We need a winged delivery drone that takes off and lands vertically, to carry blood and chilled medicines between hospitals. The vans are slow, and the sites have a flat roof or a bit of car park but no runway. The load is 1 kg packed: two red-cell bags (158 x 106 x 21 mm filled), two of our 90 g cold packs (158 x 106 x 8 mm) and a logger. It has to stay near 4 °C for an hour and a half when it's 30 °C outside. Hospital staff must be able to change the load and the battery without tools.

Take-off mass with the load is 2.49 kg. I want 35 km of range in still air, cruising at 16.5 m/s. It lives in a roof locker 1.55 m wide and 0.75 m deep, ready to fly. It'll be flown in rain, left out in summer sun, and sometimes set down hard, so take 1 m/s as the worst touchdown. It needs remote identification and a second radio link. Anyone walking up must be able to kill the drives by hand while the radios stay alive.

We'll build about 100 a year. Aim for €2,500 each in materials, bought parts and outside work, with no more than €10,000 of tooling in total. We have an ordinary small-series workshop: machining, sheet metal, welding, routing, laser cutting, plastics forming, laminating and a paint booth. Suppliers nearby do mouldings, castings, printing in plastic and metal, extrusions, springs and circuit boards.

## Design

**What the flight asks for**

The load cases are hover, cruise at 16.5 m/s, a 1 m/s touchdown, and getting from the ground into the air. I expect about 2.85 kg rather than 2.49 kg, so I size for 28 N of weight.

**1. Getting upright without a runway**

- A wing with four extra lift rotors is simple to control. Four more motors and propellers at about 124 g each add 0.5 kg that does nothing in cruise, a fifth of the mass budget.
- A tail-sitter with fixed rotors needs no tilt. It must park standing up, over 0.6 m tall in the wind.
- I choose two tilting rotors on a tailless wing that parks on its belly. The rotors point up, the aircraft rears about its tail, hovers nose up, then noses over into cruise.

Rearing about the tail pad takes 28 N x 411/596 = 19 N of thrust. The rotors give 46 N, which is also 1.65 times the weight in hover.

**2. A body round the cold box, a wing inside the locker**

The box is 198 x 146 x 90. Its centre lies 5 behind the datum and the balance point 1.5 to 3 behind it, so the aircraft balances loaded or empty. The battery sits behind the box.

Span is 1,402. A 1.0 m wing would store more easily but roughly doubles the induced drag for the same lift. With about 0.39 m² of area, cruise needs a lift coefficient of 28/(167 Pa x 0.39) = 0.43.

**3. Skins that the price allows**

There are ten skins, so 100 aircraft would need 1,000 carbon lay-ups a year. That would strain the cost aim. I form them from ASA sheet, 0.45 thick on body and wings and 0.3 on the foam-cored elevons. ASA also lets the aerials work through the shell. The price is stiffness, which I return to in the check.

Bending goes into bought carbon tubes, 12 x 11, which meet in a printed joiner. The wing outside the body carries about 5.6 N a side. At 3 g and 0.38 m that is 6.4 N m, and over a section modulus of 50 mm³ it gives 128 MPa, modest for such a tube. Plywood walls, bulkheads, ribs and rear spars carry the shear.

**4. Rotors, and blades that must not touch the ground**

A 17 x 10 inch propeller advances 0.254 m a turn, so 16.5 m/s corresponds to 3,900 rpm. Hover takes 14 N at 3,500 rpm and 0.34 N m, against the motor's rated 0.4 N m. The controllers limit full throttle to 23 N, 0.57 N m and 15 A each.

At rest the rotor axis is 73.5 above the ground and a blade is 216 long. Each motor therefore has an angle sensor, and the controller parks the blades level. With the rotors up, the blade plane is 72 above the chord plane and clears the roof at 56.

**5. A tilt axis that spares its servo**

Tilting a spinning propeller at 600 deg/s loads the pivot sideways. With 3.7e-4 kg m² at 4,500 rpm the moment is 1.8 N m, and twice that at the peaks of a two-bladed rotor. A servo mounted on the axis would take this in its output shaft.

Instead the cradle turns on two 4 x 9 x 4 bearings, 25.3 apart. Each sees about 160 N at those peaks, including thrust. That is close to the static rating of so small a bearing, so their life is to be tested.

The thrust line passes through the axis, so the servo mainly holds some 150 g at 45 mm, or 0.07 N m. The linkage gives 0.28 steady and 0.85 peak at zero tilt; the peak falls to 0.5 at 45 degrees down.

Fork and cradle are milled 6061. The link pin is 7075: at servo stall 103 N acts 30.7 from the cradle's face, about 198 MPa in the spigot before the fillet's stress rise. A 16 x 14 carbon boom carries the fork. Full thrust upward bends it to 23 x 127/166 = 18 MPa at its socket, and the 3.6 N m peaks of a fast tilt to 22 MPa.

**6. Elevons**

Each has about 0.011 m² and a mean chord of 27. With a moment coefficient of 0.5, cruise asks 0.025 N m; the servo and its equal 14 mm arms give 0.15 steady. An aramid strip is both hinge and gap seal.

**7. Landing on foam**

Sprung legs would add mass and drag. Four EVA pads under the belly and one at the tail do the work. The aircraft rocks from the aft belly pads onto the tail pad at 8 degrees. A front belly pad has 521 mm² and bears about 180 N at half its height. Plywood frames stand directly over the belly pads.

**8. Loading and staying cold**

A roof hatch would save turning the aircraft over, but its seam would lie in the rain. The hatch is in the belly, with four quarter-turn buttons. On its back the aircraft rests on its flat roof, with the nacelles 17 clear.

The box has 16 mm foam walls. The leak is 0.037/0.016 x 0.095 m² x 26 K = 5.7 W, with about 0.3 W more where two finger pockets thin the base to 5 mm. Cold packs with some 36 kJ last about 1.7 hours.

**9. Power, wires and air hoses**

The 22.2 V, 4.2 Ah pack allows 45 A; everything together draws at most 34 A. An arming plug with a finger loop cuts the drives, while the autopilot and radios are fed ahead of it.

Looms run outside the cold bay and through the root ribs. Slack lets every nacelle and wing plug be mated outside its opening. Motor and sensor wires cross each tilt axis in a loose loop. Two silicone hoses join the pitot tube and static port to the airspeed sensor.

**How each family is made**

- Skins and box liner: vacuum-formed and trimmed. The skins have no undercuts, so simple tools serve.
- Frames, four ribs in each wing, rear spars and hatch plies: laser-cut plywood. Most of the frame is slotted, so that the pieces locate one another.
- Root and nacelle ribs, nacelles, cowls, sockets, seats and fairings: nylon powder printing. Moulds for so many left and right shapes would exceed the tooling limit.
- Fork and cradle: milled; the fork's bearing seats are reamed in one pass. Link pin and pivot shaft: turned. Tilt and elevon rods: cut and threaded.
- Foam: cold box, lid, elevon cores and hinge lands routed; pads, gasket and hatch core laser-cut.
- Propeller plate (aluminium) and rangefinder window (acrylic): laser-cut.
- Power board: four copper layers, etched and placed.
- Bought: carbon tubes, motors, propellers, servos, bearings, ball links, latches, battery, avionics and connectors.

**Order of assembly and service**

1. Slot and bond the bay walls, bulkheads and trays; add the spars, ribs and booms.
2. Fit boards, radios and looms while the frame is open.
3. Bond on the upper skins, lay in the body's seam strips and the elevons, then close with the lower skins.
4. Slide on the nacelles, then the bench-built tilt units; bolt them to the booms and add servos and linkages.
5. Fit battery, load and hatch with the aircraft on its back; then fit the propellers, and last the arming plug.

For service, a carrier under each nacelle, a cover under each wing and a nose cover open with screws.

**Check against the brief**

- 1 kg load, two bags and packs: the weight is in the 28 N, but the fit isn't shown; the liner is 158.4 x 106.4 inside at its foot, with 58 of height under the lid for the stack of 58. Nothing is spare, so ordinary tolerances or an overfilled bag would hold the lid up. The lid's plug must be made thinner, and the cold time worked out again.
- 2.49 kg take-off: missed, by about a seventh. Battery, frame and drives are heavy. With the skins that summer sun needs it becomes 2.85 + 0.17 = 3.02 kg, a fifth over. Can you accept that, if thrust, balance, range and landing loads still hold when worked out again for it?
- 35 km: to be tested. Cruise at an estimated 110 W takes 65 Wh and two minutes of hover 10 Wh, from 93 Wh.
- 16.5 m/s: to be tested.
- 4 °C for an hour and a half: to be tested.
- Locker: met, 1,402 x 668 with the blades parked.
- 1 m/s touchdown: to be tested. I estimate 55 MPa in the front skid frames, against 60 for the plywood, without help from the skins.
- Rain: to be tested. There are drains and a wall in each nacelle; the plywood also needs varnish, which isn't in the model yet.
- Summer sun: missed. The ASA skins ripple. Regular flying needs a carbon laminate of the same thickness, about 170 g heavier, with glass windows over the aerials.
- Tool-free load and battery: met, though the aircraft must be turned over. The hatch's buttons, the hook-and-loop straps and the battery's plug all work by hand.
- Remote identification, second link: the first is met, by the cellular modem. The second link is a 915 MHz radio; in Europe, where that band isn't generally open, an 868 MHz type must replace it.
- Hand cut-off: missed. While the aircraft lies on its belly, the plug cuts the drives and the radios stay alive. Pulled before the blades are parked, though, the plug can leave a blade to strike the ground. Before release each rotor must be made to stay up without power until a hand has turned its stopped blades level, and this must be tested with the rotor running down. Still to be worked out are the moment that holds it, against up to 0.07 N m of weight and the sideways pull of a slowing propeller, and how much of the tilt servo's torque that takes.
- €2,500 and €10,000 tooling at 100 a year: not costed. Laser-cut frames and printed fittings serve both, but the carbon skins would strain the €2,500. Both sums must be worked out before release, with those skins and their moulds.
- Also tight: with all four servos stalled in 45 °C air, I estimate the servo regulators at 148 °C of their 150. If they cut out in flight, the aircraft can't be steered, so before release they need a heat sink or a type with less loss, and their temperature worked out again.

To the buyer: the model that follows has none of these changes yet.

design.py (build123d, millimetres) builds the pieces and their assembly, and ends with product, the parts list, where each made piece names the folder of its shop programs. Its other words: bodies: what moves as one, the first standing still; joins: how the copies of a body hold; joints: a tree, each at 0 in the pose drawn; loops: pins that close a linkage; cables: drawn only; order: each copy with the way it comes from, and how far; show: about six seconds of the product at work; yearly: how many are made in a year; spec: the ratings, loads, sizes and flows of such a product; drives: what moves each axis; tools: tool points with their payload; balances: it walks, flies, swims or balances. Part 1 of 4:

FILE: design.py
"""Carbon flying wing for medical deliveries: two tilting rotors, two elevons, a cold box in the belly.

The nose points to -y, so +x is the port side. Heights are measured from the chord plane.
"""
import math
from functools import cache

from build123d import *


# ---------------------------------------------------------------- skins
SPAN = 1402
SKIN = 0.45
ELEVON_SKIN = 0.3
SEAM = 0.15  # bond line between upper and lower skins, in the chord plane
GLUE = 0.15  # bond line between skin and frame
HEEL = 0.7  # height of a trailing edge as trimmed
THINNING = {7: 0.7, 8: 0.5, 9: 0.7}  # the skin's share of its thickness at the corners of that edge
ROOT = 247  # seam between body and wing
SEAM_LAP, BEAD = 4.5, 4  # seen from above: the strip behind each leading edge, and the epoxy bead in tail and tips
NOSE_BLOCK, WING_STRIP = (14, -238), (298, 676)  # the width and the back of the one, the x from and to of the other
DRAIN_D, TAIL_DRAIN, WING_DRAIN = 5, (32, 378), (390, -14)  # lowest in the hover; the wing's is placed from the hinge line
TOP, BELLY = 56, 48
SPAR_SWEEP = 29  # spar, ribs, tip crease and elevon ends are square to one another
SPAR_APEX = (0, -149, 1.5)  # where the two spars meet
HINGE_AT, HINGE_SWEEP, HINGE_GAP = (251, 133), 19.2, 1
ELEVON_FROM, ELEVON_TO = 356.5, 760  # along the spar
ELEVON_SET = 8  # trimmed up
ELEVON_TRAVEL = 30

# A station is one aerofoil: x and y of its leading edge, its skew, chord, the height and length of the bevel at its
# trailing edge, and half the width of the blend across it. Then, for the upper and the lower side: where the crest begins
# and ends, its height, and how full the nose is (rise
BODY = [
    (0, -252, 0, 643, 1.5, 1.5, 5, (202, 327, TOP, 0.25, 0.5), (164, 418, BELLY, 0.15, 0.7)),
    (51, -222, 0, 613, 1.5, 1.5, 3, (172, 297, TOP, 0.28, 0.48), (134, 388, BELLY, 0.15, 0.7)),
    (100, -191, 0, 532, 1.5, 1.5, 35, (141, 266, TOP, 0.32, 0.45), (103, 357, BELLY, 0.15, 0.72)),
    (158, -154, 0, 469, 1.5, 1.5, 4, (106, 229, TOP - 2, 0.38, 0.42), (102, 320, BELLY, 0.15, 0.72)),
    (230, -98, 0, 248, 4.2, 28, 3, (66, 80, 17.4, 0.5, 0.35), (66, 80, 12.3, 0.5, 0.35)),
    (239, -93, 0, 241, 4.2, 23, 0, (67, 81, 17.2, 0.5, 0.35), (67, 81, 12.1, 0.5, 0.35)),
    (ROOT - 0.2, -88, 0, 219, 4.2, 4.4, 0, (66, 80, 17, 0.5, 0.35), (66, 80, 12, 0.5, 0.35)),
]
WING = [
    (ROOT + 0.2, -88, 0, 218.6, 4.2, 4.4, 0, (66, 80, 17, 0.5, 0.35), (66, 80, 12, 0.5, 0.35)),
    (679.5, 195, SPAR_SWEEP, 82.5, 2.4, 2.4, 0, (26, 32, 6.7, 0.5, 0.35), (26, 32, 4.7, 0.5, 0.35)),
    (681.2, 196.1, SPAR_SWEEP, 103, 2.4, 22.9, 0, (26, 32, 6.6, 0.5, 0.35), (26, 32, 4.6, 0.5, 0.35)),
    (SPAN / 2, 251, SPAR_SWEEP, 7, 1.2, 1.5, 0, (2.5, 3.5, 1.5, 0.5, 0.35), (2.5, 3.5, 1.5, 0.5, 0.35)),
]
ELEVON_CHORD, ELEVON_NOSE = (38, 16), (4, 2.2)  # chord and half thickness, at the root and at the tip

# ---------------------------------------------------------------- frame, all of it
PLATE, WALL = 1.5, 1
PLAY = 0.15  # in tabs and slots
BAY_HALF = 101  # inner face of the bay walls
WALL_FROM, WALL_TO = -150, 300
FRONT_Y, REAR_Y, AFT_Y, TAIL_Y = -71, 80, 160, 255  # front faces of the four bulkheads
KEEL_TO, KEEL_SLOT = 384, (5, 328)  # its fin passes a slot in the belly, of this width and from this y, and stands in the tail skid
FIN_FROM, FIN_SWEEP, FIN_R = 348, 55, 10  # where the fin's sole begins, the sweep of its front edge, and the radius at its root
SKID_FRAME_Y, SKID_FRAME_TO = -25, 156  # the aft bulkhead is as wide
SKID_WINDOW = (110, 136)  # in the frames over the belly pads; outboard of it they are solid from skin to skin
FRAMES = {FRONT_Y: WALL, REAR_Y: PLATE, AFT_Y: PLATE, TAIL_Y: WALL, SKID_FRAME_Y: PLATE}
HORN = 6  # a bulkhead runs on this far past the wall
TAB, ROOT_TAB, ROOT_TAB_Z = 16, 8, 1
TONGUE, ROOT_TONGUE_U, NACELLE_TONGUE_U = 3, -2, 28  # the printed ribs' tongues in the rear spar, along the hinge line
NOSE_DECK_Z, TRAY_Z = -8, 27  # undersides
NOSE_DECK = [(32, FRONT_Y), (59, -86), (59, -140), (19, -190)]  # its port edge
RAIL_X, RAIL_Z = 55, 49
SPAR_D, SPAR_BORE, SPAR_FROM, SPAR_TO = 12, 11, 9, 640  # from and to: along the spar
SOCKET_WALL, SOCKET_PLAY = 1.2, 0.3
JOINER_ARM, JOINER_WALL = 42, 1.6
COLLAR, COLLAR_L = (27, 24), 8
RIBS = (420, 510, 625, 735)  # along the spar
RIB_NOTCH_Z = -0.5  # where ribs and rear spar are half-lapped
REAR_SPAR_AHEAD, REAR_SPAR_FROM, REAR_SPAR_TO = 9, -6, 400  # ahead of the hinge line, and along it
WEB, FLANGE = 0.8, 1  # printed ribs and frames: their webs, and what lies along a skin
RIB_FLANGE = 12
SOCKET_SWELL, SOCKET_WEB = 1, 3  # the boom prises its socket: that swells below and beside its mouth, on a thicker web
LAP = 7  # each skin laps the root rib by this
LOOM, LOOM_AT, ARMING_LOOM_AT = (12, 30), (151, -21), (114, -29)  # slots in the bay wall: upright for the wing's harness, level for the arming leads
GROMMET_WALL, GROMMET_LIP = 1, 1.5
ROOT_HOLES = ((-50, 2.5, 15), (30, 2, 16), (64, 1.5, 14))  # y, z and diameter: for the nacelle's loom, for lightness, and for the wing servo's loom
STRIP_T, STRIP_HALF, STRIP_FROM = 0.1, 7, 5  # aramid hinge strips; in the seam they leave room for glue on both faces
FILM = 0.05  # a thin bond line: on foam, and in the ribs' notches
CORE_SHORT = (0.75, 2)  # the foam that grips a strip ends short of the hinge's gap, and of the elevon's trailing edge

# ---------------------------------------------------------------- hatch and load
HATCH_FROM, HATCH_TO, HATCH_LIP, HATCH_R = -70, 145, 8, 5  # the opening, its rim and its corners
HATCH_PLY, HATCH_CORE = 0.4, 3
HATCH_T = 2 * HATCH_PLY + HATCH_CORE
GASKET_T, GASKET_W, GASKET_SQUEEZE = 3, 5, 1  # soft foam, 4 kPa at a third of its thickness
RECESS = HATCH_T + GASKET_T - GASKET_SQUEEZE
HATCH_STRIP = 190
LATCH_X, LATCH_YS, LATCH_D, LATCH_H, LATCH_REACH = 122, (25, 135), 10, 6, 18
NOSE_LEDGE, NOSE_SEAL = 3, (1, 0.7)  # the seal's thickness, free and squeezed
NOSE_DOOR, NOSE_DOOR_R, NOSE_SCREWS = [(56, -92.5), (56, -140), (26, -188)], 7, ((51, -97.5), (19, -183.6))  # the port half of the way to the avionics
BOX_SIZE, BOX_Z, BOX_WALL, BOX_R, LID_T, LID_PLUG = (198, 146, 90), -41, 16, 10, 11, 5
COLD_PACK, BLOOD_BAG, LOGGER = (158, 106, 8), (158, 106, 21), (50, 24, 6)
LINER_T, LINER_RIM, LINER_DRAFT = 0.4, 8, 3
LID_LEAD, LID_STRAP_X, STRAP_NOTCH = 6, 72, (18, 1.5, 10)  # the notches' width, depth and radius
GRIP, GRIP_X = (22, 50, 11), 31  # two finger pockets in the box's base
STRAP_W, STRAP_T = 16, 1.5

# ---------------------------------------------------------------- landing gear
# Five pads of closed-cell EVA foam, which bears 0.2 MPa at a quarter of its height and 0.35 at half, take every landing.
# The aircraft rocks from the aft belly pads straight onto the tail pad, at 8 deg.
BELLY_PAD, SKID_X = (16, 36, 15), 146  # set down at 0.5 m/s, each front one gives 3 and bears 100 N; at 1 m/s, 7 and 170 N
BELLY_PAD_YS = (SKID_FRAME_Y + PLATE / 2, AFT_Y + PLATE / 2)
CUP_Z, CUP_RIM, CUP_WALL = -49.5, 4.5, 1.5  # the seat of each in its foot
TAIL_PAD, TAIL_PAD_AT = (36, 27, 20), (386, -30)  # y of its seat, z of its heel. Landing at 0.5 m/s it gives 6 and bears 140 N; at 1 m/s, 13 and 240 N
SEAT_RIM, SEAT_WALL, FIN_GRIP = 3, 1.2, (352, 5)  # round that pad; from where, and how high, two ribs grip the keel's fin
TAIL_SKID_FROM, TAIL_SKID_KNEE, TAIL_SKID_Z, SKID_DRAIN = 322, 376, -28, 3
POD_NOSE, POD_WALL, POD_FLANGE = 6, 0.9, 4  # the tail skid and the rangefinder's pod
HEIGHT = BELLY_PAD[2] - CUP_Z  # of the chord plane, at rest on the belly pads

# ---------------------------------------------------------------- equipment
# Loaded or empty, the aircraft balances 1.5 to 3 behind y = 0: over 4% of its mean chord ahead of the neutral point.
BATTERY, BATTERY_AT, BATTERY_STRAP_Y = (78, 46, 68), (-11, 105), (93, 117)  # two by three 21700 cells, wrapped, with their board; set to starboard against the power board
STOP_X, STOP_W, STOP_H, STOP_PLAY, STOP_PEG = 22, 8, 43, 0.5, 4  # two stops behind the battery
BOARD, BOARD_R, BOARD_AT, BOARD_HOLES, BOARD_POST = (64, 62, 1.6), 3, (67, 114), (56, 54), 8
SOCKETS = {"battery": (26.5, 5.5), "arming": (16.5, 5.5), "supply": (-22, 9), "pulses": (-6.5, 11.5),  # on the board; below the port ones, and mirrored the starboard ones
           "motor": (-12, 27), "tilt": (-23, 19), "elevon": (-11.6, 19), "throttle": (-3.6, 19)}
XT60, XT30, MICRO_FIT, CLIK_MATE, PH, GH = (7.2, 10), (5, 10), (3, 9.9), (2, 7), (2, 5), (1.25, 4)  # pitch and height of the sockets
PILOT, PILOT_AT, PILOT_HOLES, DAMPER = (39, 39, 11), (0, -112.5), 30.5, (7, 10)  # the 30.5 mm flight-stack pattern
GPS, GPS_PATCH, GPS_AT = (28, 28, 5), (25, 25, 4), (0, -172)
RADIO, RADIO_AT = (32, 52, 9), (-42, -113)
BACKUP, BACKUP_AT = (18, 34, 5), (42, -113)
AIRSPEED, AIRSPEED_AT, BARB, BARB_PITCH = (16, 22, 9), (27, -150), (3, 5), 5
PITOT, PITOT_Z, PITOT_SLOT = (3, 2, 20), -2, (5, -241)  # outside, bore and length of the tube; the width and the end of its slot in the belly
STATIC_AT, STATIC_D, STATIC_BARB = (45, 300), 6, (9, -20)  # where the belly's pressure is the free air's, within 3% of the pitot's head from 0 to 12 deg; its barb's length and z
RANGER, RANGER_AT, RANGER_LEAD = (16, 12, 9), (-45, 330, -31.3), (-45, 316)  # 76 off the ground when the aircraft stands on its tail; the hole for its lead, sealed with silicone
RANGER_WINDOW, RANGER_HOOD, RANGER_POD_FROM = 1, 3, 296
STUD = (8, 0.6, 5)  # M3: its head's diameter and thickness, and its length
ARMING, ARMING_FLANGE, ARMING_PITCH = (8.5, 16, 10), (16, 34, 2), 25  # an XT60E panel socket
ARMING_AT, ARMING_LOOP = (188, 160), (28, 22, 3)  # under the port chine; the plug's finger loop points to the edge, where a hand reaches it while the aircraft lies on the ground
INLET_AT, BATTERY_PLUG_L = (-78.5, 110, -4), 16  # the battery's socket, of the same kind, in the free room to starboard
BRACKET_W, BRACKET_T, BRACKET_FOOT, BRACKET_PEG = 14, 1.6, 6, 3

# ---------------------------------------------------------------- nacelle: from the tilt axis, x outboard, y aft
PIVOT = (280, -183, 9)
TILT_RANGE = (-45, 90)
NACELLE_R, NACELLE_WALL = 29.5, 0.8
NACELLE_FLANGE, NACELLE_FLANGE_Y = (21, 29), 165  # the oval bonding flange round its tail
NACELLE_TAIL = [(98, 29.5, 29.5, -29.5), (113, 28.6, 29.1, -29.3), (128, 26.2, 27.4, -28.4), (143, 22.8, 24.4, -26.6),
                (158, 20, 20.4, -24.2), (173, 17.8, 15.4, -21.6), (186, 16.5, 10.6, -19.4)]  # y, half width, top, bottom
MOUTH_Y, CHEEK = 2, (38, 20.5)
CHEEK_WALLS = ((1.3, 12), (2.2, -14))  # doublers in the mouth and in the cheeks' tips: the wall, and the y where it ends
CHEEK_PAD = 26  # the flat inner face of the outboard cheek, inside the link pin's way
FIREWALL_Y, SLEEVE_WALL = 101, 0.9  # the wall that shuts the wing off, and its sleeve on the boom
OUTLET_W, OUTLET_FROM, OUTLET_TO = 34, 66, 125  # the opening below; behind the wall the socket carrier shuts it
CARRIER_TOP, CARRIER_WALL, CARRIER_SCREWS, CARRIER_SEATS = -13, 2.4, ((5, 121), (-5, 121)), (-28.9, -26.3)  # z under the screws' heads, and under the nacelle's lug
MOTOR_PLUG, TILT_PLUG = (15, 6, 9), (10, 7, 12)  # each half's width, height and length: an XT30 (2+2) and a three-pole Micro-Fit
MOTOR_PLUG_AT, TILT_PLUG_AT = [(x, FIREWALL_Y - 4, CARRIER_TOP - size[1] / 2) for x, size in ((-7.5, MOTOR_PLUG), (9, TILT_PLUG))]  # the mouths of their sockets
NOTCHES, NOTCH_R = {1: [(-19, 85), (11, 85), (11, 163), (-11, 163), (-19, 130)], -1: [(-19, 85), (14, 85), (14, 126), (-19, 126)]}, 4  # in the upper and lower wing skins
BOOM_D, BOOM_BORE, BOOM_FROM, BOOM_TO, BOOM_SOCKET, BOOM_PLAY = 16, 14, 86, 159, 32, 0.2
DOWEL, DOWEL_Y = (2, 20), 150  # through socket and boom: it sets the tilt axis level
FORK_T, FORK_GAP, FORK_CHEEK, FORK_WALL, FORK_R = 14, 11.7, 3, 2.2, 3.2
FORK_BRIDGE, FORK_SPINE, FORK_POST = 11, (-8, -3), 43
FORK_WAIST, WAIST_FROM, WAIST_TO = 10, 8, 60  # thinner between the cheeks and the cable tie
SPIGOT, SPIGOT_PLAY, SPIGOT_BORE, CROSS_BOLT_Y = 20, 0.08, 8.8, 96
BEARING = (4, 9, 4, 10.3, 1, 5.2)  # F684: bore, outside, width, flange and its width, inner ring
SEAT_PRESS, SHAFT_PLAY, SHAFT_L, SHAFT_THREAD = 0.01, 0.01, 29, 7
HUB_R, HUB_HALF, CRADLE_WEB, CRADLE_NECK = 5, 10.65, 9, -1
HUB_BOSS = (6, 0.5)  # each end of the hub bears on an inner ring only
MOTOR_PLATE, MOTOR_AT, MOTOR_PLATE_T, MOTOR_PCD = 24, 35, 3, 25  # four M3 on a 25 mm circle
PARK_SENSOR, PARK_MAGNET, PARK_GAP, PARK_HOLE = (6, 2.5), (3, 1), 0.8, 6.2  # in the motor plate and on the motor's shaft; the depth of the sensor's hole
COWL_R, COWL_WALL, COWL_FROM, COWL_TO = 26.5, 0.9, 9, 19
COWL_SADDLE, COWL_EYE = 5, 3  # the width of its seat on the cradle; the eye in its inboard side, for the key of the link pin's screw
ARM, ARM_LEAN, LUG_R = 20, 30, 4  # the link pin on the cradle
CRADLE_HOLES, CRADLE_HOLE_D = ((-25, -6.5), (-12.5, -1), (-11.5, 8.5)), 5  # y and z; for lightness
NACELLE_PLAY = 1.4  # round the link pin and the servo
PIN_D, PIN_NECK, PIN_THREAD = 7, 4.6, 8
# At tilt 90 the rod pulls 30 N at the servo's rated torque and 103 N at its stall: 100 and 330 MPa in the spigot's fillet, where 7075 endures 150 and yields at 500.
PIN_SPIGOT, PIN_FILLET, PIN_COLLAR, PIN_TAIL_THREAD = 5.5, 0.5, (8, 2.5), 6  # an M2.5 screw draws the collar against the cradle
PIN_WASHER, PIN_LEAD = (8, 2.7, 0.8), 0.6  # the bore's chamfer clears the fillet
SERVO_Y, SERVO, SERVO_AXIS, SERVO_TOP = 57, (12, 30, 29), 8, 31  # axis: from the case's front end
EAR_X, EAR_T, EAR_PITCH, SPLINE = 22, 2, 36, (6, 4.5)  # 25-tooth spline
TILT_HORN, TILT_HORN_LEAN, TILT_HORN_T = 25, 14, 2.5
LINK_X = 35.2  # plane of the tilt rod
BIG_LINK = dict(bore=3, ball=5.6, wide=5, eye=7.4, thick=2.8, shank=4.2, reach=12, thread=7)
SMALL_LINK = dict(bore=2, ball=4, wide=3, eye=5.4, thick=2, shank=3.2, reach=10, thread=6)
ROD_IN = 5  # each rod end is screwed in this far
SPACER = (4.5, 5)
ESC, ESC_Y = (5, 32, 14), 63
MOTOR_D, MOTOR_BASE, MOTOR_RING, MOTOR_H, STATOR_D = 54, (42, 3), (4, 18), 24, 48
PROP_HUB, PROP_SCREWS, PROP_PILOT, PROP_PLATE = (21, 6), 12, 4, (19, 1.5)
# Blade: radius, leading edge (across, forward), trailing edge (across, forward), thickness. Its pitch of 10 inch is that of a 16.5 m/s cruise
BLADE = [(7, 7, 0.6, -7, -1.6, 4), (22, 10, 2, -10.5, -3.4, 4.2), (42, 11.5, 5.6, -17, -7.2, 3.6), (62, 12.3, 8.2, -23.7, -10.4, 3.2),
         (85, 12.7, 8.6, -26.2, -9.8, 3), (105, 12.6, 7.6, -24.8, -6.8, 2.7), (125, 12.4, 6.8, -21.7, -4.2, 2.4), (160, 11, 5.6, -14.8, -0.9, 1.8),
         (188, 7.4, 3.7, -9.7, 0, 1.3), (206, 3, 2.1, -6.7, 0.2, 1), (216, -0.5, 1.1, -5, 0.3, 0.7)]
BLADE_PLANE = 3.6  # above the propeller's seat on the motor

# ---------------------------------------------------------------- elevon drive: u along the hinge line, v aft
DRIVE_U, DRIVE_V, DRIVE_Z, DRIVE_ARM = 129, -56, 1, 14  # plane of the rod, servo axis, both arms
WING_SERVO, WING_SERVO_U, WING_SERVO_AXIS = (18, 23.5, 8), 104, 6
LUG_U, LUG_OUT, LUG_T = 112, 3.5, 1.5
SMALL_SPLINE, SMALL_HORN_T = (4, 3.5), 2
WINDOW, WINDOW_AT, WINDOW_R, LEDGE = (48, 45), (113, -62), 4, 2
COVER_T, COVER_SCREWS = 0.8, ((92.5, -43), (133.5, -81))
WING_PLUG, WING_PLUG_AT = (10, 4, 14), (97, -66, 3)  # a servo plug of 2.54 pitch; its socket's mouth
CLIP_L, CLIP_ROOF, CLIP_BARB = 8, 7.5, 0.35  # the clip that the mated pair is pushed into
HORN_FOOT = (16, 19)


# ================================================================ aerofoil bodies
def heading(angle):
    return Vector(math.cos(math.radians(angle)), math.sin(math.radians(angle)))


def poles(station, side):
    """The ten control points of one side of an aerofoil: nose curve, crest, tail curve, bevel and the trimmed edge."""
    x, y, skew, chord, edge, bevel, _, upper, lower = station
    knee, back, high, rise, run = upper if side > 0 else lower
    rest = chord - bevel - back
    outline = [(0, 0), (0, rise * high), (run * knee, high), (knee, high), (back, high), (back + 0.35 * rest, high),
               (back + 0.65 * rest, (high + edge) / 2), (chord - bevel, edge), (chord, min(edge / 2, HEEL)), (chord, 0)]
    return [Vector(x, y, z) + heading(90 + skew) * along for along, z in outline]


def inset(rows, wall):
    """The rows moved in, each in its own plane, so that the surface through them lies a wall further in."""
    moved = []
    for k, row in enumerate(rows):
        across, new = (row[-1] - row[0]).cross(Vector(0, 0, 1)).normalized(), []
        for i, p in enumerate(row):
            sides = [(b - a).cross(across).normalized() for a, b in ((row[max(i - 1, 0)], p), (p, row[min(i + 1, 9)])) if a != b]
            inward = sum(sides, Vector()).normalized()
            steps = [rows[j][i] - p for j in (k - 1, k + 1) if 0 <= j < len(rows)]
            slant = sum(min(math.hypot(1, s.dot(inward) / s.dot(across)), 2) for s in steps) / len(steps)
            new.append(p + inward * wall * slant / inward.dot(sides[0]) * THINNING.get(i, 1))
        moved.append(new)
    return moved


def toward(row, other, distance):
    """The row carried along the surface toward another, into a plane that far from its own."""
    across = (row[-1] - row[0]).cross(Vector(0, 0, 1)).normalized()
    return [p + (q - p) * (distance / abs((q - p).dot(across))) for p, q in zip(row, other)]


def panels(stations, side, wall=0, past=(0, 0)):
    """The surface as panels: two rows where it is ruled, three where a crease is blended. past lengthens its ends."""
    given = [poles(s, side) for s in stations]
    rows, groups = [given[0]], []
    for k in range(1, len(given)):
        blend, last = stations[k][6], len(rows) - 1
        groups.append([last, last + 1])
        if blend:
            rows += [toward(given[k], given[k - 1], blend), given[k], toward(given[k], given[k + 1], blend)]
            groups.append([last + 1, last + 2, last + 3])
        else:
            rows.append(given[k])
    rows = inset(rows, wall) if wall else rows
    rows[0], rows[-1] = toward(rows[0], rows[1], -past[0]), toward(rows[-1], rows[-2], -past[1])
    for a, b, c in (g for g in groups if len(g) == 3):
        rows[b] = [(p + 2 * q + r) / 4 for p, q, r in zip(rows[a], rows[b], rows[c])]
    return [[rows[k] for k in group] for group in groups]


def curves(p):
    return [Edge.make_bezier(*p[:4]), Edge.make_line(p[3], p[4]), Edge.make_bezier(*p[4:8])]


def lofted(sections):
    """One solid through groups of closed sections."""
    faces = [f for group in sections for f in Shell.make_loft(group, ruled=len(group) == 2).faces()]
    return Solid(Shell([Face(sections[0][0]), *faces, Face(sections[-1][-1])])).fix()


def half_body(stations, side, wall=0, skirt=0, past=(0, 0)):
    """One side of a body, crest up, on the chord plane; a skirt carries it on below that, with draft."""
    def section(p):
        flare = Vector((p[-1] - p[0]).X, (p[-1] - p[0]).Y).normalized() * 0.15 * skirt
        foot = [Vector(q.X, q.Y, -skirt) for q in (p[-1] + flare, p[0] - flare)] if skirt else []
        corners = [*p[7:], *foot, p[0]]
        return Wire(curves(p) + [Edge.make_line(a, b) for a, b in zip(corners, corners[1:])])
    return lofted([[section(row) for row in group] for group in panels(stations, side, wall, past)])


def whole_body(stations, wall, past=(0, 0)):
    """Both sides together, a wall inside the skins' outer faces."""
    def section(upper, lower):
        nose = Vector(upper[0].X, upper[0].Y)
        above = [nose] + [p + Vector(0, 0, SEAM / 2) for p in upper[1:]]
        below = [nose] + [Vector(p.X, p.Y, -p.Z - SEAM / 2) for p in lower[1:]]
        return Wire([*curves(above), Edge.make_line(above[7], below[7]), *curves(below)])
    sides = zip(panels(stations, 1, wall, past), panels(stations, -1, wall, past))
    return lofted([[section(*rows) for rows in zip(*groups)] for groups in sides])


def mirrored(piece):
    with BuildPart() as other:
        add(piece)
        mirror(about=Plane.YZ, mode=Mode.REPLACE)
    return other.part


SPAR = Location(SPAR_APEX, (0, 0, SPAR_SWEEP))  # x along the port spar
HINGE = Location((*HINGE_AT, 0), (0, 0, HINGE_SWEEP))  # x along the port hinge line
ELEVON = SPAR * Pos(0, 0, -SPAR_APEX[2])  # the port elevon's own frame, untrimmed
WHOLE_BODY = [(-s[0], *s[1:]) for s in BODY[:0:-1]] + BODY


def elevon_station(along, chord, half):
    start, skew = (ELEVON.inverse() * HINGE * Pos(0, HINGE_GAP)).position, math.radians(HINGE_SWEEP - SPAR_SWEEP)
    side = (half, half + 1, half, 0.35, 0.6)
    return (along, start.Y + (along - start.X) * math.tan(skew), 0, chord, 0.9, 1, 0, side, side)


ELEVON_STATIONS = [elevon_station(*sizes) for sizes in zip((ELEVON_FROM, ELEVON_TO), ELEVON_CHORD, ELEVON_NOSE)]


def hatch_outline(grow):
    """The hatch opening, grown all round."""
    with BuildSketch() as outline:
        with Locations((0, (HATCH_FROM + HATCH_TO) / 2)):
            RectangleRounded(2 * (BAY_HALF + grow), HATCH_TO - HATCH_FROM + 2 * grow, HATCH_R + grow)
    return outline.sketch


def recess(wall):
    """The hatch's seat in the belly, belly up: a flat floor inside a 45 degree bank."""
    grow, rise = HATCH_LIP + wall * math.tan(math.pi / 8), RECESS + wall + 1
    with BuildPart() as seat:
        loft([Pos(0, 0, BELLY - RECESS - wall) * hatch_outline(grow), Pos(0, 0, BELLY + 1) * hatch_outline(grow + rise)], ruled=True)
    return seat.part


def body_room(side, skirt=3, past=2):
    """What a body shell is formed over."""
    with BuildPart() as room:
        add(half_body(WHOLE_BODY, side, SKIN, skirt, (past, past)))
        if side < 0:
            add(recess(SKIN), mode=Mode.SUBTRACT)
    return room.part


def wing_room(side, skirt=3, past=2):
    return half_body(WING, side, SKIN, skirt, (past, -SKIN))


def elevon_room(skirt=3, past=2):
    return half_body(ELEVON_STATIONS, 1, ELEVON_SKIN, skirt, (past, past))


@cache
def body_layer(depth):
    return whole_body(WHOLE_BODY, depth)


@cache
def on_belly(x, y):
    """A place on the lower shell's outer face, with z pointing out of it and y aft."""
    point, normal = min(body_layer(0).find_intersection_points(Axis((x, y, -100), (0, 0, 1))), key=lambda hit: hit[0].Z)
    return Location(Plane(point, Vector(0, 1, 0).cross(normal), normal))


def symmetric(side):
    """The corners of an outline, from those of its port edge."""
    return [*((-x, y) for x, y in side), *side[::-1]]


def nose_outline(grow=0):
    """The opening under the avionics, grown all round."""
    with BuildSketch() as outline:
        Polygon(*symmetric(NOSE_DOOR), align=None)
        fillet(outline.vertices(), NOSE_DOOR_R)
        if grow:
            offset(amount=grow)
    return outline.sketch


@cache
def body_core():
    """The room for the frame inside the body shells."""
    with BuildPart() as core:
        add(body_layer(SKIN + GLUE))
        add(Pos(0, 0, -SEAM / 2) * Rot(0, 180, 0) * recess(SKIN + GLUE), mode=Mode.SUBTRACT)
    return core.part


@cache
def wing_core(deeper=0):
    """The room for the frame inside the port wing skins; a negative depth lies outside them."""
    return whole_body(WING[:2], SKIN + GLUE + deeper, (LAP + 3, 0))


@cache
def make_upper_shell():
    with BuildPart() as shell:
        add(half_body(WHOLE_BODY, 1))
        add(body_room(1), mode=Mode.SUBTRACT)
    return shell.part


def pitot_slot(grow=0):
    with BuildSketch() as slot:
        with Locations((0, PITOT_SLOT[1] - 12)):
            SlotOverall(24 + 2 * grow, PITOT_SLOT[0] + 2 * grow, rotation=90)
    return slot.sketch


def belly_openings():
    """Belly up, by name."""
    half = [size / 2 + 0.7 for size in ARMING_FLANGE]
    corners = [(on_belly(*ARMING_AT) * Pos(i * half[0], j * half[1])).position for i, j in ((1, 1), (-1, 1), (-1, -1), (1, -1))]
    with BuildSketch() as seat:
        Polygon(*[(-corner.X, corner.Y) for corner in corners], align=None)
        fillet(seat.vertices(), 3.5)
    with BuildSketch() as holes:
        with Locations(*[(side * LATCH_X, y) for side in (1, -1) for y in LATCH_YS]):
            Circle(LATCH_D / 2 + 0.1)
    with BuildSketch() as drains:
        with Locations(*symmetric([TAIL_DRAIN])):
            Circle(DRAIN_D / 2)
    with BuildSketch() as keel:
        with Locations((0, KEEL_SLOT[1])):
            RectangleRounded(KEEL_SLOT[0], KEEL_TO + 2 - KEEL_SLOT[1], 2.2, align=(Align.CENTER, Align.MIN))
    with BuildSketch() as lead:
        with Locations((-RANGER_LEAD[0], RANGER_LEAD[1])):
            Circle(DRAIN_D / 2)
    with BuildSketch() as port:
        with Locations((-STATIC_AT[0], STATIC_AT[1])):
            Circle(STATIC_D / 2)
    return {"hatch": hatch_outline(0), "nose cover": nose_outline(), "arming seat": seat.sketch, "latch": holes.sketch, "drain": drains.sketch,
            "keel's slot": keel.sketch, "rangefinder's lead": lead.sketch, "pitot slot": pitot_slot(), "static port": port.sketch}


@cache
def make_lower_shell():
    with BuildPart() as shell:
        add(half_body(WHOLE_BODY, -1))
        add(recess(0), mode=Mode.SUBTRACT)
        add(body_room(-1), mode=Mode.SUBTRACT)
        extrude([face for sketch in belly_openings().values() for face in sketch.faces()], amount=BELLY + 1, dir=(0, 0, 1), both=True, mode=Mode.SUBTRACT)
    return shell.part


def wing_openings(side):
    """The notch for boom and looms, inside the nacelle."""
    with BuildSketch() as notch:
        with Locations(PIVOT[:2]):
            Polygon(*NOTCHES[side], align=None)
        fillet(notch.vertices(), NOTCH_R)
    with BuildSketch() as window:
        with Locations(HINGE * Pos(*WINDOW_AT)):
            RectangleRounded(*WINDOW, WINDOW_R)
    with BuildSketch() as drain:
        with Locations(HINGE * Pos(*WING_DRAIN)):
            Circle(DRAIN_D / 2)
    return {"notch": notch.sketch, **({"servo window": window.sketch, "drain": drain.sketch} if side < 0 else {})}


@cache
def wing_skin(side):
    """A wing skin that runs out along +x, crest up."""
    with BuildPart() as skin:
        add(half_body(WING, side))
        add(wing_room(side), mode=Mode.SUBTRACT)
        extrude([sketch.face() for sketch in wing_openings(side).values()], amount=30, dir=(0, 0, 1), both=True, mode=Mode.SUBTRACT)
    return skin.part


def make_port_upper_skin():
    return wing_skin(1)


def make_starboard_upper_skin():
    return mirrored(wing_skin(1))


def make_port_lower_skin():
    return mirrored(wing_skin(-1))


def make_starboard_lower_skin():
    return wing_skin(-1)


@cache
def make_elevon_skin_a():
    """Upper skin of the port elevon, and lower skin of the starboard one."""
    with BuildPart() as skin:
        add(half_body(ELEVON_STATIONS, 1))
        add(elevon_room(), mode=Mode.SUBTRACT)
    return skin.part


def make_elevon_skin_b():
    return mirrored(make_elevon_skin_a())


# ================================================================ seams
def edge_points(stations, pole):
    """The leading edge (pole 0) or the trailing edge (pole -1), from above."""
    groups = panels(stations, 1)
    return [Vector(row[pole].X, row[pole].Y) for row in (groups[0][0], *(row for group in groups for row in group[1:]))]


def along_edge(points, width):
    """All that lies within a width of an edge, seen from above."""
    with BuildPart() as zone:
        with BuildSketch(Plane.XY.offset(-30)):
            with BuildLine():
                Polyline(*points)
                offset(amount=width, kind=Kind.INTERSECTION)
            make_face()
        extrude(amount=60, dir=(0, 0, 1))
    return zone.part


@cache
def make_port_body_strip():
    """A channel behind the leading edge. It brings the two shells in line, and each laps it by 5 or more."""
    with BuildPart() as strip:
        add(along_edge(edge_points(BODY, 0), SEAM_LAP) & slab(NOSE_BLOCK[0] / 2 + GLUE, ROOT - LAP - GLUE))
        add(body_layer(SKIN + GLUE), mode=Mode.INTERSECT)
        add(body_layer(SKIN + GLUE + FLANGE), mode=Mode.SUBTRACT)
    return strip.part


def make_starboard_body_strip():
    return mirrored(make_port_body_strip())


@cache
def make_port_wing_strip():
    """The same for the wing, where it sits on the ribs' noses and closes the torsion box."""
    with BuildPart() as strip:
        add(along_edge(edge_points(WING[:2], 0), SEAM_LAP) & slab(*WING_STRIP))
        add(wing_core(), mode=Mode.INTERSECT)
        add(wing_core(FLANGE), mode=Mode.SUBTRACT)
    return strip.part


def make_starboard_wing_strip():
    return mirrored(make_port_wing_strip())


PITOT_AT = Location((0, BODY[0][1], PITOT_Z), (-90, 0, 0))  # its mouth, with z aft


def make_nose_block():
    """It backs the point of the nose, shuts the slot in the belly, and holds the pitot tube."""
    with BuildPart() as nose:
        with Locations((0, NOSE_BLOCK[1], 0)):
            Box(NOSE_BLOCK[0], 30, 60, align=(Align.CENTER, Align.MAX, Align.CENTER))
        add(body_layer(SKIN + GLUE), mode=Mode.INTERSECT)
        add(extrude(Pos(0, 0, -SEAM) * pitot_slot(-GLUE), amount=-20, mode=Mode.PRIVATE) & body_layer(0))
        with Locations(PITOT_AT):
            Cylinder(PITOT[0] / 2 + 0.05, PITOT[2], align=MID, mode=Mode.SUBTRACT)
    return nose.part


def bead(stations, zone, lower, past=(0, 0)):
    """Filled epoxy, laid along an edge before the skins close on it; lower is the side that shapes its underside."""
    def half(side):
        return Pos(0, 0, SEAM / 2) * half_body(stations, side, SKIN + GLUE, SEAM / 2, past) & zone
    with BuildPart() as fill:
        add(half(lower))
        mirror(about=Plane.XY, mode=Mode.REPLACE)
        add(half(1))
    return fill.part


def make_tail_bead():
    return bead(WHOLE_BODY, along_edge(edge_points(WHOLE_BODY, -1), BEAD) & slab(LAP + GLUE - ROOT, ROOT - LAP - GLUE), 1)


@cache
def make_port_tip_bead():
    return bead(WING[2:], along_edge(edge_points(WING[1:], 0) + edge_points(WING[2:], -1)[::-1], BEAD), -1, (0, -SKIN - GLUE))


def make_starboard_tip_bead():
    return mirrored(make_port_tip_bead())


# ================================================================ nacelle skin, motor and propeller
def nacelle_body(wall):
    """A tube with an oval tail that sinks into the wing."""
    def oval(y, half, top, bottom):
        return Wire([Edge.make_ellipse(half - wall, (top - bottom) / 2 - wall, Plane((0, y, (top + bottom) / 2), (1, 0, 0), (0, 1, 0)))])
    tail = [oval(*row) for row in NACELLE_TAIL]
    return lofted([[oval(-CHEEK[0] - 2 - wall, *NACELLE_TAIL[0][1:]), tail[0]], tail])


def lean(length, angle):
    """y and z of the end of an arm that leans forward from upright."""
    return Vector(0, -length * math.sin(math.radians(angle)), length * math.cos(math.radians(angle)))


PIN_AT = lean(ARM, ARM_LEAN)
HORN_END = Vector(0, SERVO_Y, 0) + lean(TILT_HORN, TILT_HORN_LEAN)
SERVO_MID = SERVO_Y - SERVO_AXIS + SERVO[1] / 2


def outlet(play=0):
    """The opening in the nacelle's underside, through which the cross bolt and both plugs are reached."""
    with BuildPart() as way:
        with BuildSketch(Plane.XY.offset(CARRIER_TOP + PLAY - play / 2)):
            with Locations((0, (OUTLET_FROM + OUTLET_TO) / 2)):
                RectangleRounded(OUTLET_W - 2 * play, OUTLET_TO - OUTLET_FROM - 2 * play, 5 - play)
        extrude(amount=-NACELLE_R)
    return way.part


@cache
def closed_nacelle():
    """Its sleeve centres it on the boom. Air and rain leave by the outlet, ahead of the wall."""
    def wing(depth):
        return Pos(*PIVOT).inverse() * wing_core(-SKIN - 2 * GLUE - depth)
    firewall = Plane((0, FIREWALL_Y, 0), (1, 0, 0), (0, 1, 0))
    with BuildPart() as nacelle:
        with BuildSketch():
            with Locations((0, NACELLE_FLANGE_Y)):
                Ellipse(*NACELLE_FLANGE)
        extrude(amount=NACELLE_R)
        add(wing(NACELLE_WALL), mode=Mode.INTERSECT)
        add(nacelle_body(0))
        add(nacelle_body(NACELLE_WALL) & Solid.make_box(80, 300, 80, Plane((-40, NACELLE_TAIL[-1][0] - NACELLE_WALL - 300, -40))), mode=Mode.SUBTRACT)
        with BuildSketch(firewall):
            Circle(NACELLE_R - NACELLE_WALL / 2)
        extrude(amount=WEB)
        for wall, end in CHEEK_WALLS:
            with BuildSketch(Plane.XZ.offset(-end)):
                Circle(NACELLE_R - NACELLE_WALL / 2)
                Circle(NACELLE_R - wall, mode=Mode.SUBTRACT)
            extrude(amount=end + CHEEK[0] + 1)
        with BuildSketch(Plane.XZ):
            Circle(NACELLE_R - NACELLE_WALL / 2)
            Rectangle(2 * CHEEK_PAD, 2 * NACELLE_R, mode=Mode.SUBTRACT)
            split(bisect_by=Plane.YZ)
        extrude(amount=ARM, both=True)
        with BuildSketch(Plane.YZ):  # the mouth leaves two cheeks
            with Locations((MOUTH_Y, 0)):
                Rectangle(60, 80, align=(Align.MAX, Align.CENTER))
            Ellipse(*CHEEK, mode=Mode.SUBTRACT)
        extrude(amount=40, both=True, mode=Mode.SUBTRACT)
        with BuildSketch(Plane.YZ):  # the link pin's way through the outboard wall, for the whole tilt
            with BuildLine() as way:
                CenterArc((0, 0), ARM, 90 + ARM_LEAN - TILT_RANGE[1] - 3, TILT_RANGE[1] - TILT_RANGE[0] + 6)
            SlotArc(way.line.edge(), PIN_D + 2 * NACELLE_PLAY)
            with Locations((PIN_AT.Y, PIN_AT.Z - PIN_D / 2 - NACELLE_PLAY - 0.2)):
                Rectangle(30, 20, align=(Align.MAX, Align.MIN))
            with Locations((SERVO_MID, 0)):  # the servo's window
                RectangleRounded(EAR_PITCH + 5 + 2 * NACELLE_PLAY, SERVO[0] + 2 * NACELLE_PLAY, 2)
        extrude(amount=40, mode=Mode.SUBTRACT)
        lug, seat = CARRIER_SCREWS[0][0], CARRIER_SEATS[1]
        add(Solid.make_box(2 * lug, 4, 10, Plane((-lug, OUTLET_TO - 1, seat - 8))) & nacelle_body(NACELLE_WALL / 2))  # the foot of the lug for the carrier's screws
        add(outlet(), mode=Mode.SUBTRACT)
        with Locations((0, CARRIER_SCREWS[0][1], seat)):  # the lug
            Box(2 * lug, OUTLET_TO + 1 - CARRIER_SCREWS[0][1], 2, align=(Align.CENTER, Align.MIN, Align.MIN))
        with Locations(*[(x, y, seat) for x, y in CARRIER_SCREWS]):
            Cylinder(2.6, 4.6, align=MID)
            Cylinder(0.85, 4.6, align=MID, mode=Mode.SUBTRACT)
        add(wing(0), mode=Mode.SUBTRACT)
        with BuildSketch(firewall):  # the sleeve
            Circle((BOOM_D + BOOM_PLAY) / 2 + SLEEVE_WALL)
        extrude(amount=BOOM_TO - BOOM_SOCKET - FIREWALL_Y - 0.5)
        with Locations(Location(firewall)):
            Cylinder((BOOM_D + BOOM_PLAY) / 2, BOOM_TO - FIREWALL_Y, align=(Align.CENTER, Align.CENTER, Align.MIN), mode=Mode.SUBTRACT)
    return nacelle.part


def socket_way():
    """The boom's socket passes here as the nacelle slides on."""
    return Solid.make_cylinder((BOOM_D + BOOM_PLAY) / 2 + SOCKET_WALL + SOCKET_SWELL + 0.2, 50, Plane((0, BOOM_TO, -SOCKET_SWELL), z_dir=(0, 1, 0)))


@cache
def make_port_nacelle():
    with BuildPart() as nacelle:
        add(closed_nacelle())
        add(socket_way(), mode=Mode.SUBTRACT)
    return nacelle.part


def make_starboard_nacelle():
    return mirrored(make_port_nacelle())


@cache
def make_port_nacelle_bead():
    """Filled epoxy shuts that way afterwards, flush with tail and flange."""
    with BuildPart() as fill:
        add(closed_nacelle())
        add(socket_way(), mode=Mode.INTERSECT)
    return fill.part


def make_starboard_nacelle_bead():
    return mirrored(make_port_nacelle_bead())


@cache
def make_port_socket_carrier():
    """A lid, and the foot of the wall with both sockets in open seats. It comes out on the loom's slack, so that plugs and terminals are worked on outside."""
    def behind(y):
        return Solid.make_box(80, 80, 80, Plane((-40, y, -40)))
    with BuildPart() as carrier:
        add(nacelle_body(0) & outlet(SOCKET_PLAY) & behind(FIREWALL_Y))
        add(nacelle_body(NACELLE_WALL) & behind(FIREWALL_Y + CARRIER_WALL), mode=Mode.SUBTRACT)
        for at, size in ((MOTOR_PLUG_AT, MOTOR_PLUG), (TILT_PLUG_AT, TILT_PLUG)):
            with Locations(at):
                Box(size[0] + 0.2, 2 * size[2], size[1] + 0.2, mode=Mode.SUBTRACT)
        with Locations(*[(x, y, CARRIER_SEATS[0]) for x, y in CARRIER_SCREWS]):
            Cylinder(2.6, CARRIER_SEATS[1] - CARRIER_SEATS[0], align=MID)
            Cylinder(1.2, 10, mode=Mode.SUBTRACT)
    return carrier.part


def make_starboard_socket_carrier():
    return mirrored(make_port_socket_carrier())


def make_motor_base():
    with BuildPart() as base:
        with BuildSketch():
            Circle(MOTOR_BASE[0] / 2)
            with PolarLocations(14, 4):
                Circle(4.5, mode=Mode.SUBTRACT)  # air
        extrude(amount=MOTOR_BASE[1])
        with BuildSketch():
            with PolarLocations(MOTOR_PCD / 2, 4, 45):
                Circle(2.8)
        extrude(amount=6.5)
        Cylinder(6, MOTOR_H - 7, align=(Align.CENTER, Align.CENTER, Align.MIN))  # bearing tube
        Cylinder(2.03, 2 * MOTOR_H, mode=Mode.SUBTRACT)
        with PolarLocations(MOTOR_PCD / 2, 4, 45):
            Cylinder(1.5, 12, mode=Mode.SUBTRACT)
    return base.part


def make_motor_windings():
    with BuildPart() as stator:
        with BuildSketch(Plane.XY.offset(8)):
            Circle(STATOR_D / 2)
            Circle(6, mode=Mode.SUBTRACT)
            with PolarLocations(STATOR_D / 2 - 3, 24):
                Rectangle(8, 1, mode=Mode.SUBTRACT)
        extrude(amount=6)
        with BuildSketch(Plane.XY.offset(6)):
            with PolarLocations(STATOR_D / 2 - 4.5, 24, 7.5):  # coils
                Rectangle(6, 3)
        extrude(amount=10)
    return stator.part


def make_motor_ring():
    with BuildPart() as ring:
        with BuildSketch(Plane.XY.offset(MOTOR_RING[0])):
            Circle(MOTOR_D / 2)
            Circle(MOTOR_D / 2 - 1.2, mode=Mode.SUBTRACT)
        extrude(amount=MOTOR_RING[1] - MOTOR_RING[0])
        with BuildSketch(Plane.XY.offset(7.5)):
            with PolarLocations(STATOR_D / 2 + 1.2, 28):  # magnets
                Rectangle(1.8, 4)
        extrude(amount=7)
    return ring.part


def make_motor_bell():
    with BuildPart() as bell:
        with BuildSketch(Plane.XZ):
            with BuildLine():
                rim = Polyline((MOTOR_D / 2, MOTOR_RING[1] + 0.6), (MOTOR_D / 2, MOTOR_RING[1]), (MOTOR_D / 2 - 3, MOTOR_RING[1]), (10, MOTOR_H - 3.5), (10, MOTOR_H - 6.5),
                               (2, MOTOR_H - 6.5), (2, 1), (0, 1), (0, MOTOR_H + 4), (PROP_PILOT / 2 - 0.4, MOTOR_H + 4), (PROP_PILOT / 2, MOTOR_H + 3.6), (PROP_PILOT / 2, MOTOR_H),
                               (10, MOTOR_H), (10, MOTOR_H - 1))
                RadiusArc(rim @ 1, rim @ 0, 45)
            make_face()
        revolve(axis=Axis.Z)
        with BuildSketch(Plane.XY.offset(MOTOR_RING[1] - 1)):
            with PolarLocations(17.5, 6, 30):  # air windows between six spokes
                RectangleRounded(10, 11, 4)
        extrude(amount=10, mode=Mode.SUBTRACT)
        with Locations((PROP_SCREWS / 2, 0, MOTOR_H), (-PROP_SCREWS / 2, 0, MOTOR_H)):
            Cylinder(1.5, 11, mode=Mode.SUBTRACT)
    return bell.part


def blade_section(radius, lead, lead_z, trail, trail_z, thick):
    nose, tail = Vector(radius, -lead, BLADE_PLANE + lead_z), Vector(radius, -trail, BLADE_PLANE + trail_z)
    chord = tail - nose
    up = Vector(1, 0, 0).cross(chord).normalized() * thick
    back = Edge.make_bezier(nose, nose + up * 0.7, nose + chord * 0.4 + up * 0.9, tail + up * 0.06)
    face = Edge.make_bezier(tail - up * 0.06, nose + chord * 0.4 - up * 0.3, nose - up * 0.55, nose)
    return Wire([back, Edge.make_line(back @ 1, face @ 0), face])


@cache
def make_port_propeller():
    with BuildPart() as propeller:
        with PolarLocations(0, 2):
            add(Solid.make_loft([blade_section(*row) for row in BLADE]))
        Cylinder(PROP_HUB[0] / 2, PROP_HUB[1], align=(Align.CENTER, Align.CENTER, Align.MIN))
        with Locations((0, 0, PROP_HUB[1])):
            Cylinder(PROP_HUB[0] / 2 - 0.5, 3, align=(Align.CENTER, Align.CENTER, Align.MIN), mode=Mode.SUBTRACT)  # spot face
        Cylinder(PROP_PILOT / 2 + 0.02, 20, mode=Mode.SUBTRACT)
        with GridLocations(PROP_SCREWS, 0, 2, 1):
            Cylinder(1.6, 20, mode=Mode.SUBTRACT)
    return propeller.part


def make_starboard_propeller():
    return mirrored(make_port_propeller())


# ================================================================ frame
def across_body(y):
    """The plane of a bulkhead whose front face is at y."""
    return Plane.XZ.offset(-y - FRAMES[y])


def across_spar(along):
    """The plane of a wing rib: x aft, y up, its thickness outward along the spar."""
    return Plane((ELEVON * Pos(along, 0)).position, heading(90 + SPAR_SWEEP), heading(SPAR_SWEEP))


REAR_SPAR = Plane((HINGE * Pos(0, PLATE - REAR_SPAR_AHEAD)).position, heading(HINGE_SWEEP), heading(HINGE_SWEEP - 90))
FLANGE_Z = RECESS - BELLY - SEAM / 2  # outer face of the hatch's rim
SLOT = PLATE + PLAY
MID, HANGING = (Align.CENTER, Align.CENTER, Align.MIN), (Align.CENTER, Align.CENTER, Align.MAX)

def template(core, plane, start, end, rise=0):
    """The outline of a core in a plane, from start to end; rise takes it at a plate's other face."""
    cut = plane.offset(rise)
    blade = Face.make_rect(end - start, 200, Plane(cut.from_local_coords(((start + end) / 2, 0)), cut.x_dir, cut.z_dir))
    face = cut.to_local_coords(core.intersect(blade).faces()[0])
    return face if face.normal_at().Z > 0 else -face


def depth(face, x):
    """Bottom and top of an outline at x."""
    box = face.intersect(Edge.make_line((x, -100), (x, 100))).edges()[0].bounding_box()
    return box.min.Y, box.max.Y


def windows(face, spans, rim, corner):
    """Lightening holes that follow an outline, a rim inside it."""
    with BuildSketch() as holes:
        for start, end in spans:
            (a0, a1), (b0, b1) = depth(face, start), depth(face, end)
            Polygon((start, a0 + rim), (end, b0 + rim), (end, b1 - rim), (start, a1 - rim), align=None)
        fillet(holes.vertices(), corner)
    return holes.sketch


def both(spans):
    return [*spans, *((-end, -start) for start, end in spans)]


def spar_y(x):
    return SPAR_APEX[1] + x * math.tan(math.radians(SPAR_SWEEP))


def plate(outline, thickness=PLATE):
    with BuildPart() as flat:
        extrude(outline, amount=thickness, dir=(0, 0, 1))
    return flat.part


@cache
def make_bay_wall():
    shape = template(body_core(), Plane.YZ.offset(BAY_HALF + WALL), WALL_FROM, WALL_TO)
    bore = SPAR_D + SOCKET_PLAY
    with BuildSketch() as wall:
        add(shape)
        with Locations(((HATCH_FROM + HATCH_TO) / 2, FLANGE_Z + SKIN + GLUE)):  # over the hatch's seat and its banks
            Rectangle(HATCH_TO - HATCH_FROM + 2 * (HATCH_LIP + RECESS + 0.8), 10, align=(Align.CENTER, Align.MAX), mode=Mode.SUBTRACT)
        for y in (FRONT_Y, REAR_Y, AFT_Y, TAIL_Y):
            with Locations((y + FRAMES[y] / 2, PLAY / 2)):
                Rectangle(FRAMES[y] + PLAY, 60, align=(Align.CENTER, Align.MAX), mode=Mode.SUBTRACT)
        with Locations((spar_y(BAY_HALF + WALL / 2), SPAR_APEX[2])):
            SlotOverall(bore / heading(SPAR_SWEEP).X + WALL, bore, mode=Mode.SUBTRACT)
        with Locations(LOOM_AT):
            SlotOverall(*LOOM[::-1], rotation=90, mode=Mode.SUBTRACT)
        with Locations(ARMING_LOOM_AT):
            SlotOverall(*LOOM[::-1], mode=Mode.SUBTRACT)
        with Locations((ARMING_LOOM_AT[0], 0)):
            RectangleRounded(56, 34, 8, mode=Mode.SUBTRACT)
        with Locations(((REAR_Y + AFT_Y) / 2, TRAY_Z + 12)):
            RectangleRounded(62, 12, 5, mode=Mode.SUBTRACT)
        add(windows(shape, [(-141, -108), (AFT_Y + 10, TAIL_Y - 9), (TAIL_Y + 10, WALL_TO - 8)], 8, 3), mode=Mode.SUBTRACT)
    return plate(wall.sketch, WALL)


def bulkhead(y, half, thin_face, tabs=(), spans=(), rails=False, keel=False):
    """Half-lapped into both bay walls or the keel too, with slots for the decks' tabs."""
    shape = template(body_core(), across_body(y), -half, half, thin_face)
    with BuildSketch() as outline:
        add(shape)
        with Locations(*symmetric([(BAY_HALF + WALL / 2, -PLAY / 2)])):
            Rectangle(WALL + PLAY, 60, align=(Align.CENTER, Align.MIN), mode=Mode.SUBTRACT)
        if keel:
            with Locations((0, -PLAY / 2)):
                Rectangle(SLOT, 60, align=(Align.CENTER, Align.MIN), mode=Mode.SUBTRACT)
        for x, z in tabs:
            with Locations((x, z + PLATE / 2)):
                Rectangle(TAB + PLAY, SLOT, mode=Mode.SUBTRACT)
        if rails:
            with Locations((RAIL_X, RAIL_Z - PLAY / 2), (-RAIL_X, RAIL_Z - PLAY / 2)):
                Rectangle(SLOT, 20, align=(Align.CENTER, Align.MIN), mode=Mode.SUBTRACT)
        if spans:
            add(windows(shape, both(spans), 8, 4), mode=Mode.SUBTRACT)
    return outline.sketch


NOSE_TABS, TRAY_TABS = (20, -20), (24, -24)


def make_front_bulkhead():
    return plate(bulkhead(FRONT_Y, BAY_HALF + HORN, WALL, [(x, NOSE_DECK_Z) for x in NOSE_TABS], rails=True), WALL)


def make_rear_bulkhead():
    """It runs from root rib to root rib, and carries the wings' pitching moment."""
    with BuildSketch() as outline:
        add(bulkhead(REAR_Y, ROOT - LAP - 0.1, 0, [(x, TRAY_Z) for x in TRAY_TABS], [(115, 157), (165, 210)], rails=True))
        with Locations((0, FLANGE_Z)):  # down to the gasket
            Rectangle(2 * BAY_HALF - 0.6, 3, align=(Align.CENTER, Align.MIN))
        with Locations(*symmetric([(ROOT - LAP, ROOT_TAB_Z)])):  # the tabs that set the root ribs' incidence
            Rectangle(3, ROOT_TAB)
    return plate(outline.sketch)


def make_aft_bulkhead():
    """Its ends stand on the aft belly pads, where the aircraft rears."""
    return plate(bulkhead(AFT_Y, SKID_FRAME_TO, 0, [(x, TRAY_Z) for x in TRAY_TABS], [(39, 93), SKID_WINDOW]))


def make_tail_bulkhead():
    return plate(bulkhead(TAIL_Y, BAY_HALF + HORN, 0, spans=[(9, 49), (55, 93)], keel=True), WALL)


def make_tail_keel():
    """Its fin stands behind the tail pad's seat, and leads the landing into both shells and two bulkheads."""
    shape = template(body_core(), Plane.YZ.offset(PLATE / 2), AFT_Y + PLATE, KEEL_TO)
    sole = TAIL_SKID_Z + POD_WALL + GLUE
    with BuildSketch() as keel:
        add(shape)
        Polygon((FIN_FROM + sole * math.tan(math.radians(FIN_SWEEP)), 0), (FIN_FROM, sole), (KEEL_TO, sole), (KEEL_TO, 0), align=None)
        fillet([v for v in keel.vertices() if KEEL_SLOT[1] < v.X < FIN_FROM + 1 and v.Y < 0], FIN_R)
        with Locations((TAIL_Y + WALL / 2, PLAY / 2)):
            Rectangle(WALL + PLAY, 60, align=(Align.CENTER, Align.MAX), mode=Mode.SUBTRACT)
        add(windows(shape, [(AFT_Y + 9, 205), (211, TAIL_Y - 7), (TAIL_Y + 9, 304)], 9, 7), mode=Mode.SUBTRACT)
    return plate(keel.sketch)


def make_skid_frame():
    """A post over the front belly pad, and two deep rims that lead its load into the bay wall."""
    shape = template(body_core(), across_body(SKID_FRAME_Y), BAY_HALF + WALL, SKID_FRAME_TO, PLATE)
    with BuildSketch() as frame:
        add(shape)
        add(windows(shape, [SKID_WINDOW], 12, 10), mode=Mode.SUBTRACT)
    return plate(frame.sketch)


def make_roof_rail():
    """Stiffens the roof of the bay, and stops the cold box."""
    with BuildSketch() as rail:
        add(template(body_core(), Plane.YZ.offset(RAIL_X + PLATE / 2), FRONT_Y, REAR_Y + PLATE))
        with Locations((0, RAIL_Z)):
            Rectangle(400, 200, align=(Align.CENTER, Align.MAX), mode=Mode.SUBTRACT)
    return plate(rail.sketch)


def pattern(at, pitch):
    return [(at[0] + i * pitch[0] / 2, at[1] + j * pitch[1] / 2) for i in (1, -1) for j in (1, -1)]


BOARD_SCREWS, PILOT_SCREWS = pattern(BOARD_AT, BOARD_HOLES), pattern(PILOT_AT, (PILOT_HOLES, PILOT_HOLES))
STOP_L = AFT_Y - BATTERY_AT[1] - BATTERY[1] / 2 - STOP_PLAY
STOPS = [(BATTERY_AT[0] + side * STOP_X, AFT_Y - STOP_L / 2) for side in (1, -1)]
BRACKET_PEGS = ARMING_FLANGE[1] + BRACKET_FOOT - 2 * BRACKET_T  # between their centres


def make_nose_deck():
    """The spar joiner stands on it; the avionics hang under it, over the nose cover."""
    with BuildSketch() as deck:
        Polygon(*symmetric(NOSE_DECK), align=None)
        with Locations(*[(x, FRONT_Y) for x in NOSE_TABS]):
            Rectangle(TAB, WALL, align=(Align.CENTER, Align.MIN))
        with Locations(*PILOT_SCREWS):
            Circle(1.6, mode=Mode.SUBTRACT)
        with Locations(PILOT_AT):
            Circle(13, mode=Mode.SUBTRACT)
        with Locations((0, FRONT_Y - 13)):
            SlotOverall(56, 13, mode=Mode.SUBTRACT)
        with Locations(RADIO_AT):
            RectangleRounded(RADIO[0] - 10, RADIO[1] - 10, 5, mode=Mode.SUBTRACT)
        with Locations(BACKUP_AT):
            RectangleRounded(BACKUP[0] + 4, BACKUP[1] - 12, 5, mode=Mode.SUBTRACT)
        with Locations(GPS_AT):
            Rectangle(GPS_PATCH[0] + 0.4, GPS_PATCH[1] + 0.4, mode=Mode.SUBTRACT)
    return plate(deck.sketch)


def make_equipment_tray():
    middle = (REAR_Y + PLATE + AFT_Y) / 2
    with BuildSketch() as tray:
        with Locations((0, middle)):
            Rectangle(2 * BAY_HALF - PLAY, AFT_Y - REAR_Y - PLATE)
        with Locations(*[(x, y) for x in TRAY_TABS for y in (REAR_Y, AFT_Y)]):
            Rectangle(TAB, PLATE, align=(Align.CENTER, Align.MIN))
        with Locations(*BOARD_SCREWS):
            Circle(1.6, mode=Mode.SUBTRACT)
        with Locations(*[(BATTERY_AT[0] + side * (BATTERY[0] + STRAP_T) / 2, y) for side in (1, -1) for y in BATTERY_STRAP_Y]):
            RectangleRounded(STRAP_T + 1, STRAP_W + 2, 0.8, mode=Mode.SUBTRACT)
        with Locations(*STOPS):
            Circle(STOP_PEG / 2 + 0.1, mode=Mode.SUBTRACT)
        with Locations(INLET_AT[:2]):
            with GridLocations(0, BRACKET_PEGS, 1, 2):
                Circle(BRACKET_PEG / 2 + 0.1, mode=Mode.SUBTRACT)
        for at, size in ((BOARD_AT, (44, 42)), (BATTERY_AT, (60, 30)), ((BATTERY_AT[0], AFT_Y - 20), (30, 26)),
                         ((26 - BAY_HALF, INLET_AT[1]), (36, 26)), ((30 - BAY_HALF, AFT_Y - 16), (44, 20))):
            with Locations(at):
                RectangleRounded(*size, 7, mode=Mode.SUBTRACT)
    return plate(tray.sketch)


LAG = math.radians(SPAR_SWEEP - HINGE_SWEEP)


def on_rear_spar(along, ahead):
    """Where a rib's plane crosses a line that far ahead of the hinge line, in the elevon's frame."""
    start = (ELEVON.inverse() * HINGE * Pos(0, -ahead)).position
    return Vector(along, start.Y - (along - start.X) * math.tan(LAG))


def wing_rib(along, spans=()):
    """Its nose sits in the wing's strip, and its tail is half-lapped into the rear spar."""
    plane, tail = across_spar(along), on_rear_spar(along + PLATE, REAR_SPAR_AHEAD).Y
    shape = template(wing_core(), plane, -100, tail + PLATE, PLATE)
    lap = shape.bounding_box().min.X + SEAM_LAP
    with BuildSketch() as rib:
        add(shape)
        with Locations((tail, RIB_NOTCH_Z)):
            Rectangle(10, 20, align=(Align.MIN, Align.MAX), mode=Mode.SUBTRACT)
        with Locations((lap, 0)):
            Rectangle(10, 40, align=(Align.MAX, Align.CENTER), mode=Mode.SUBTRACT)
        add(template(wing_core(FLANGE + GLUE), plane, -100, lap + 1, PLATE))
        if along < SPAR_TO:
            with Locations((0, SPAR_APEX[2])):
                Circle((SPAR_D + SOCKET_PLAY) / 2, mode=Mode.SUBTRACT)
        if spans:
            add(windows(shape, spans, 3, 2), mode=Mode.SUBTRACT)
    return plate(rib.sketch)


def make_inner_rib():
    return wing_rib(RIBS[0], [(-36, -12), (12, 38), (43, 76)])


def make_middle_rib():
    return wing_rib(RIBS[1], [(-30, -11), (11, 36), (41, 62)])


def make_outer_rib():
    return wing_rib(RIBS[2], [(11, 40)])


def make_tip_rib():
    return wing_rib(RIBS[3])
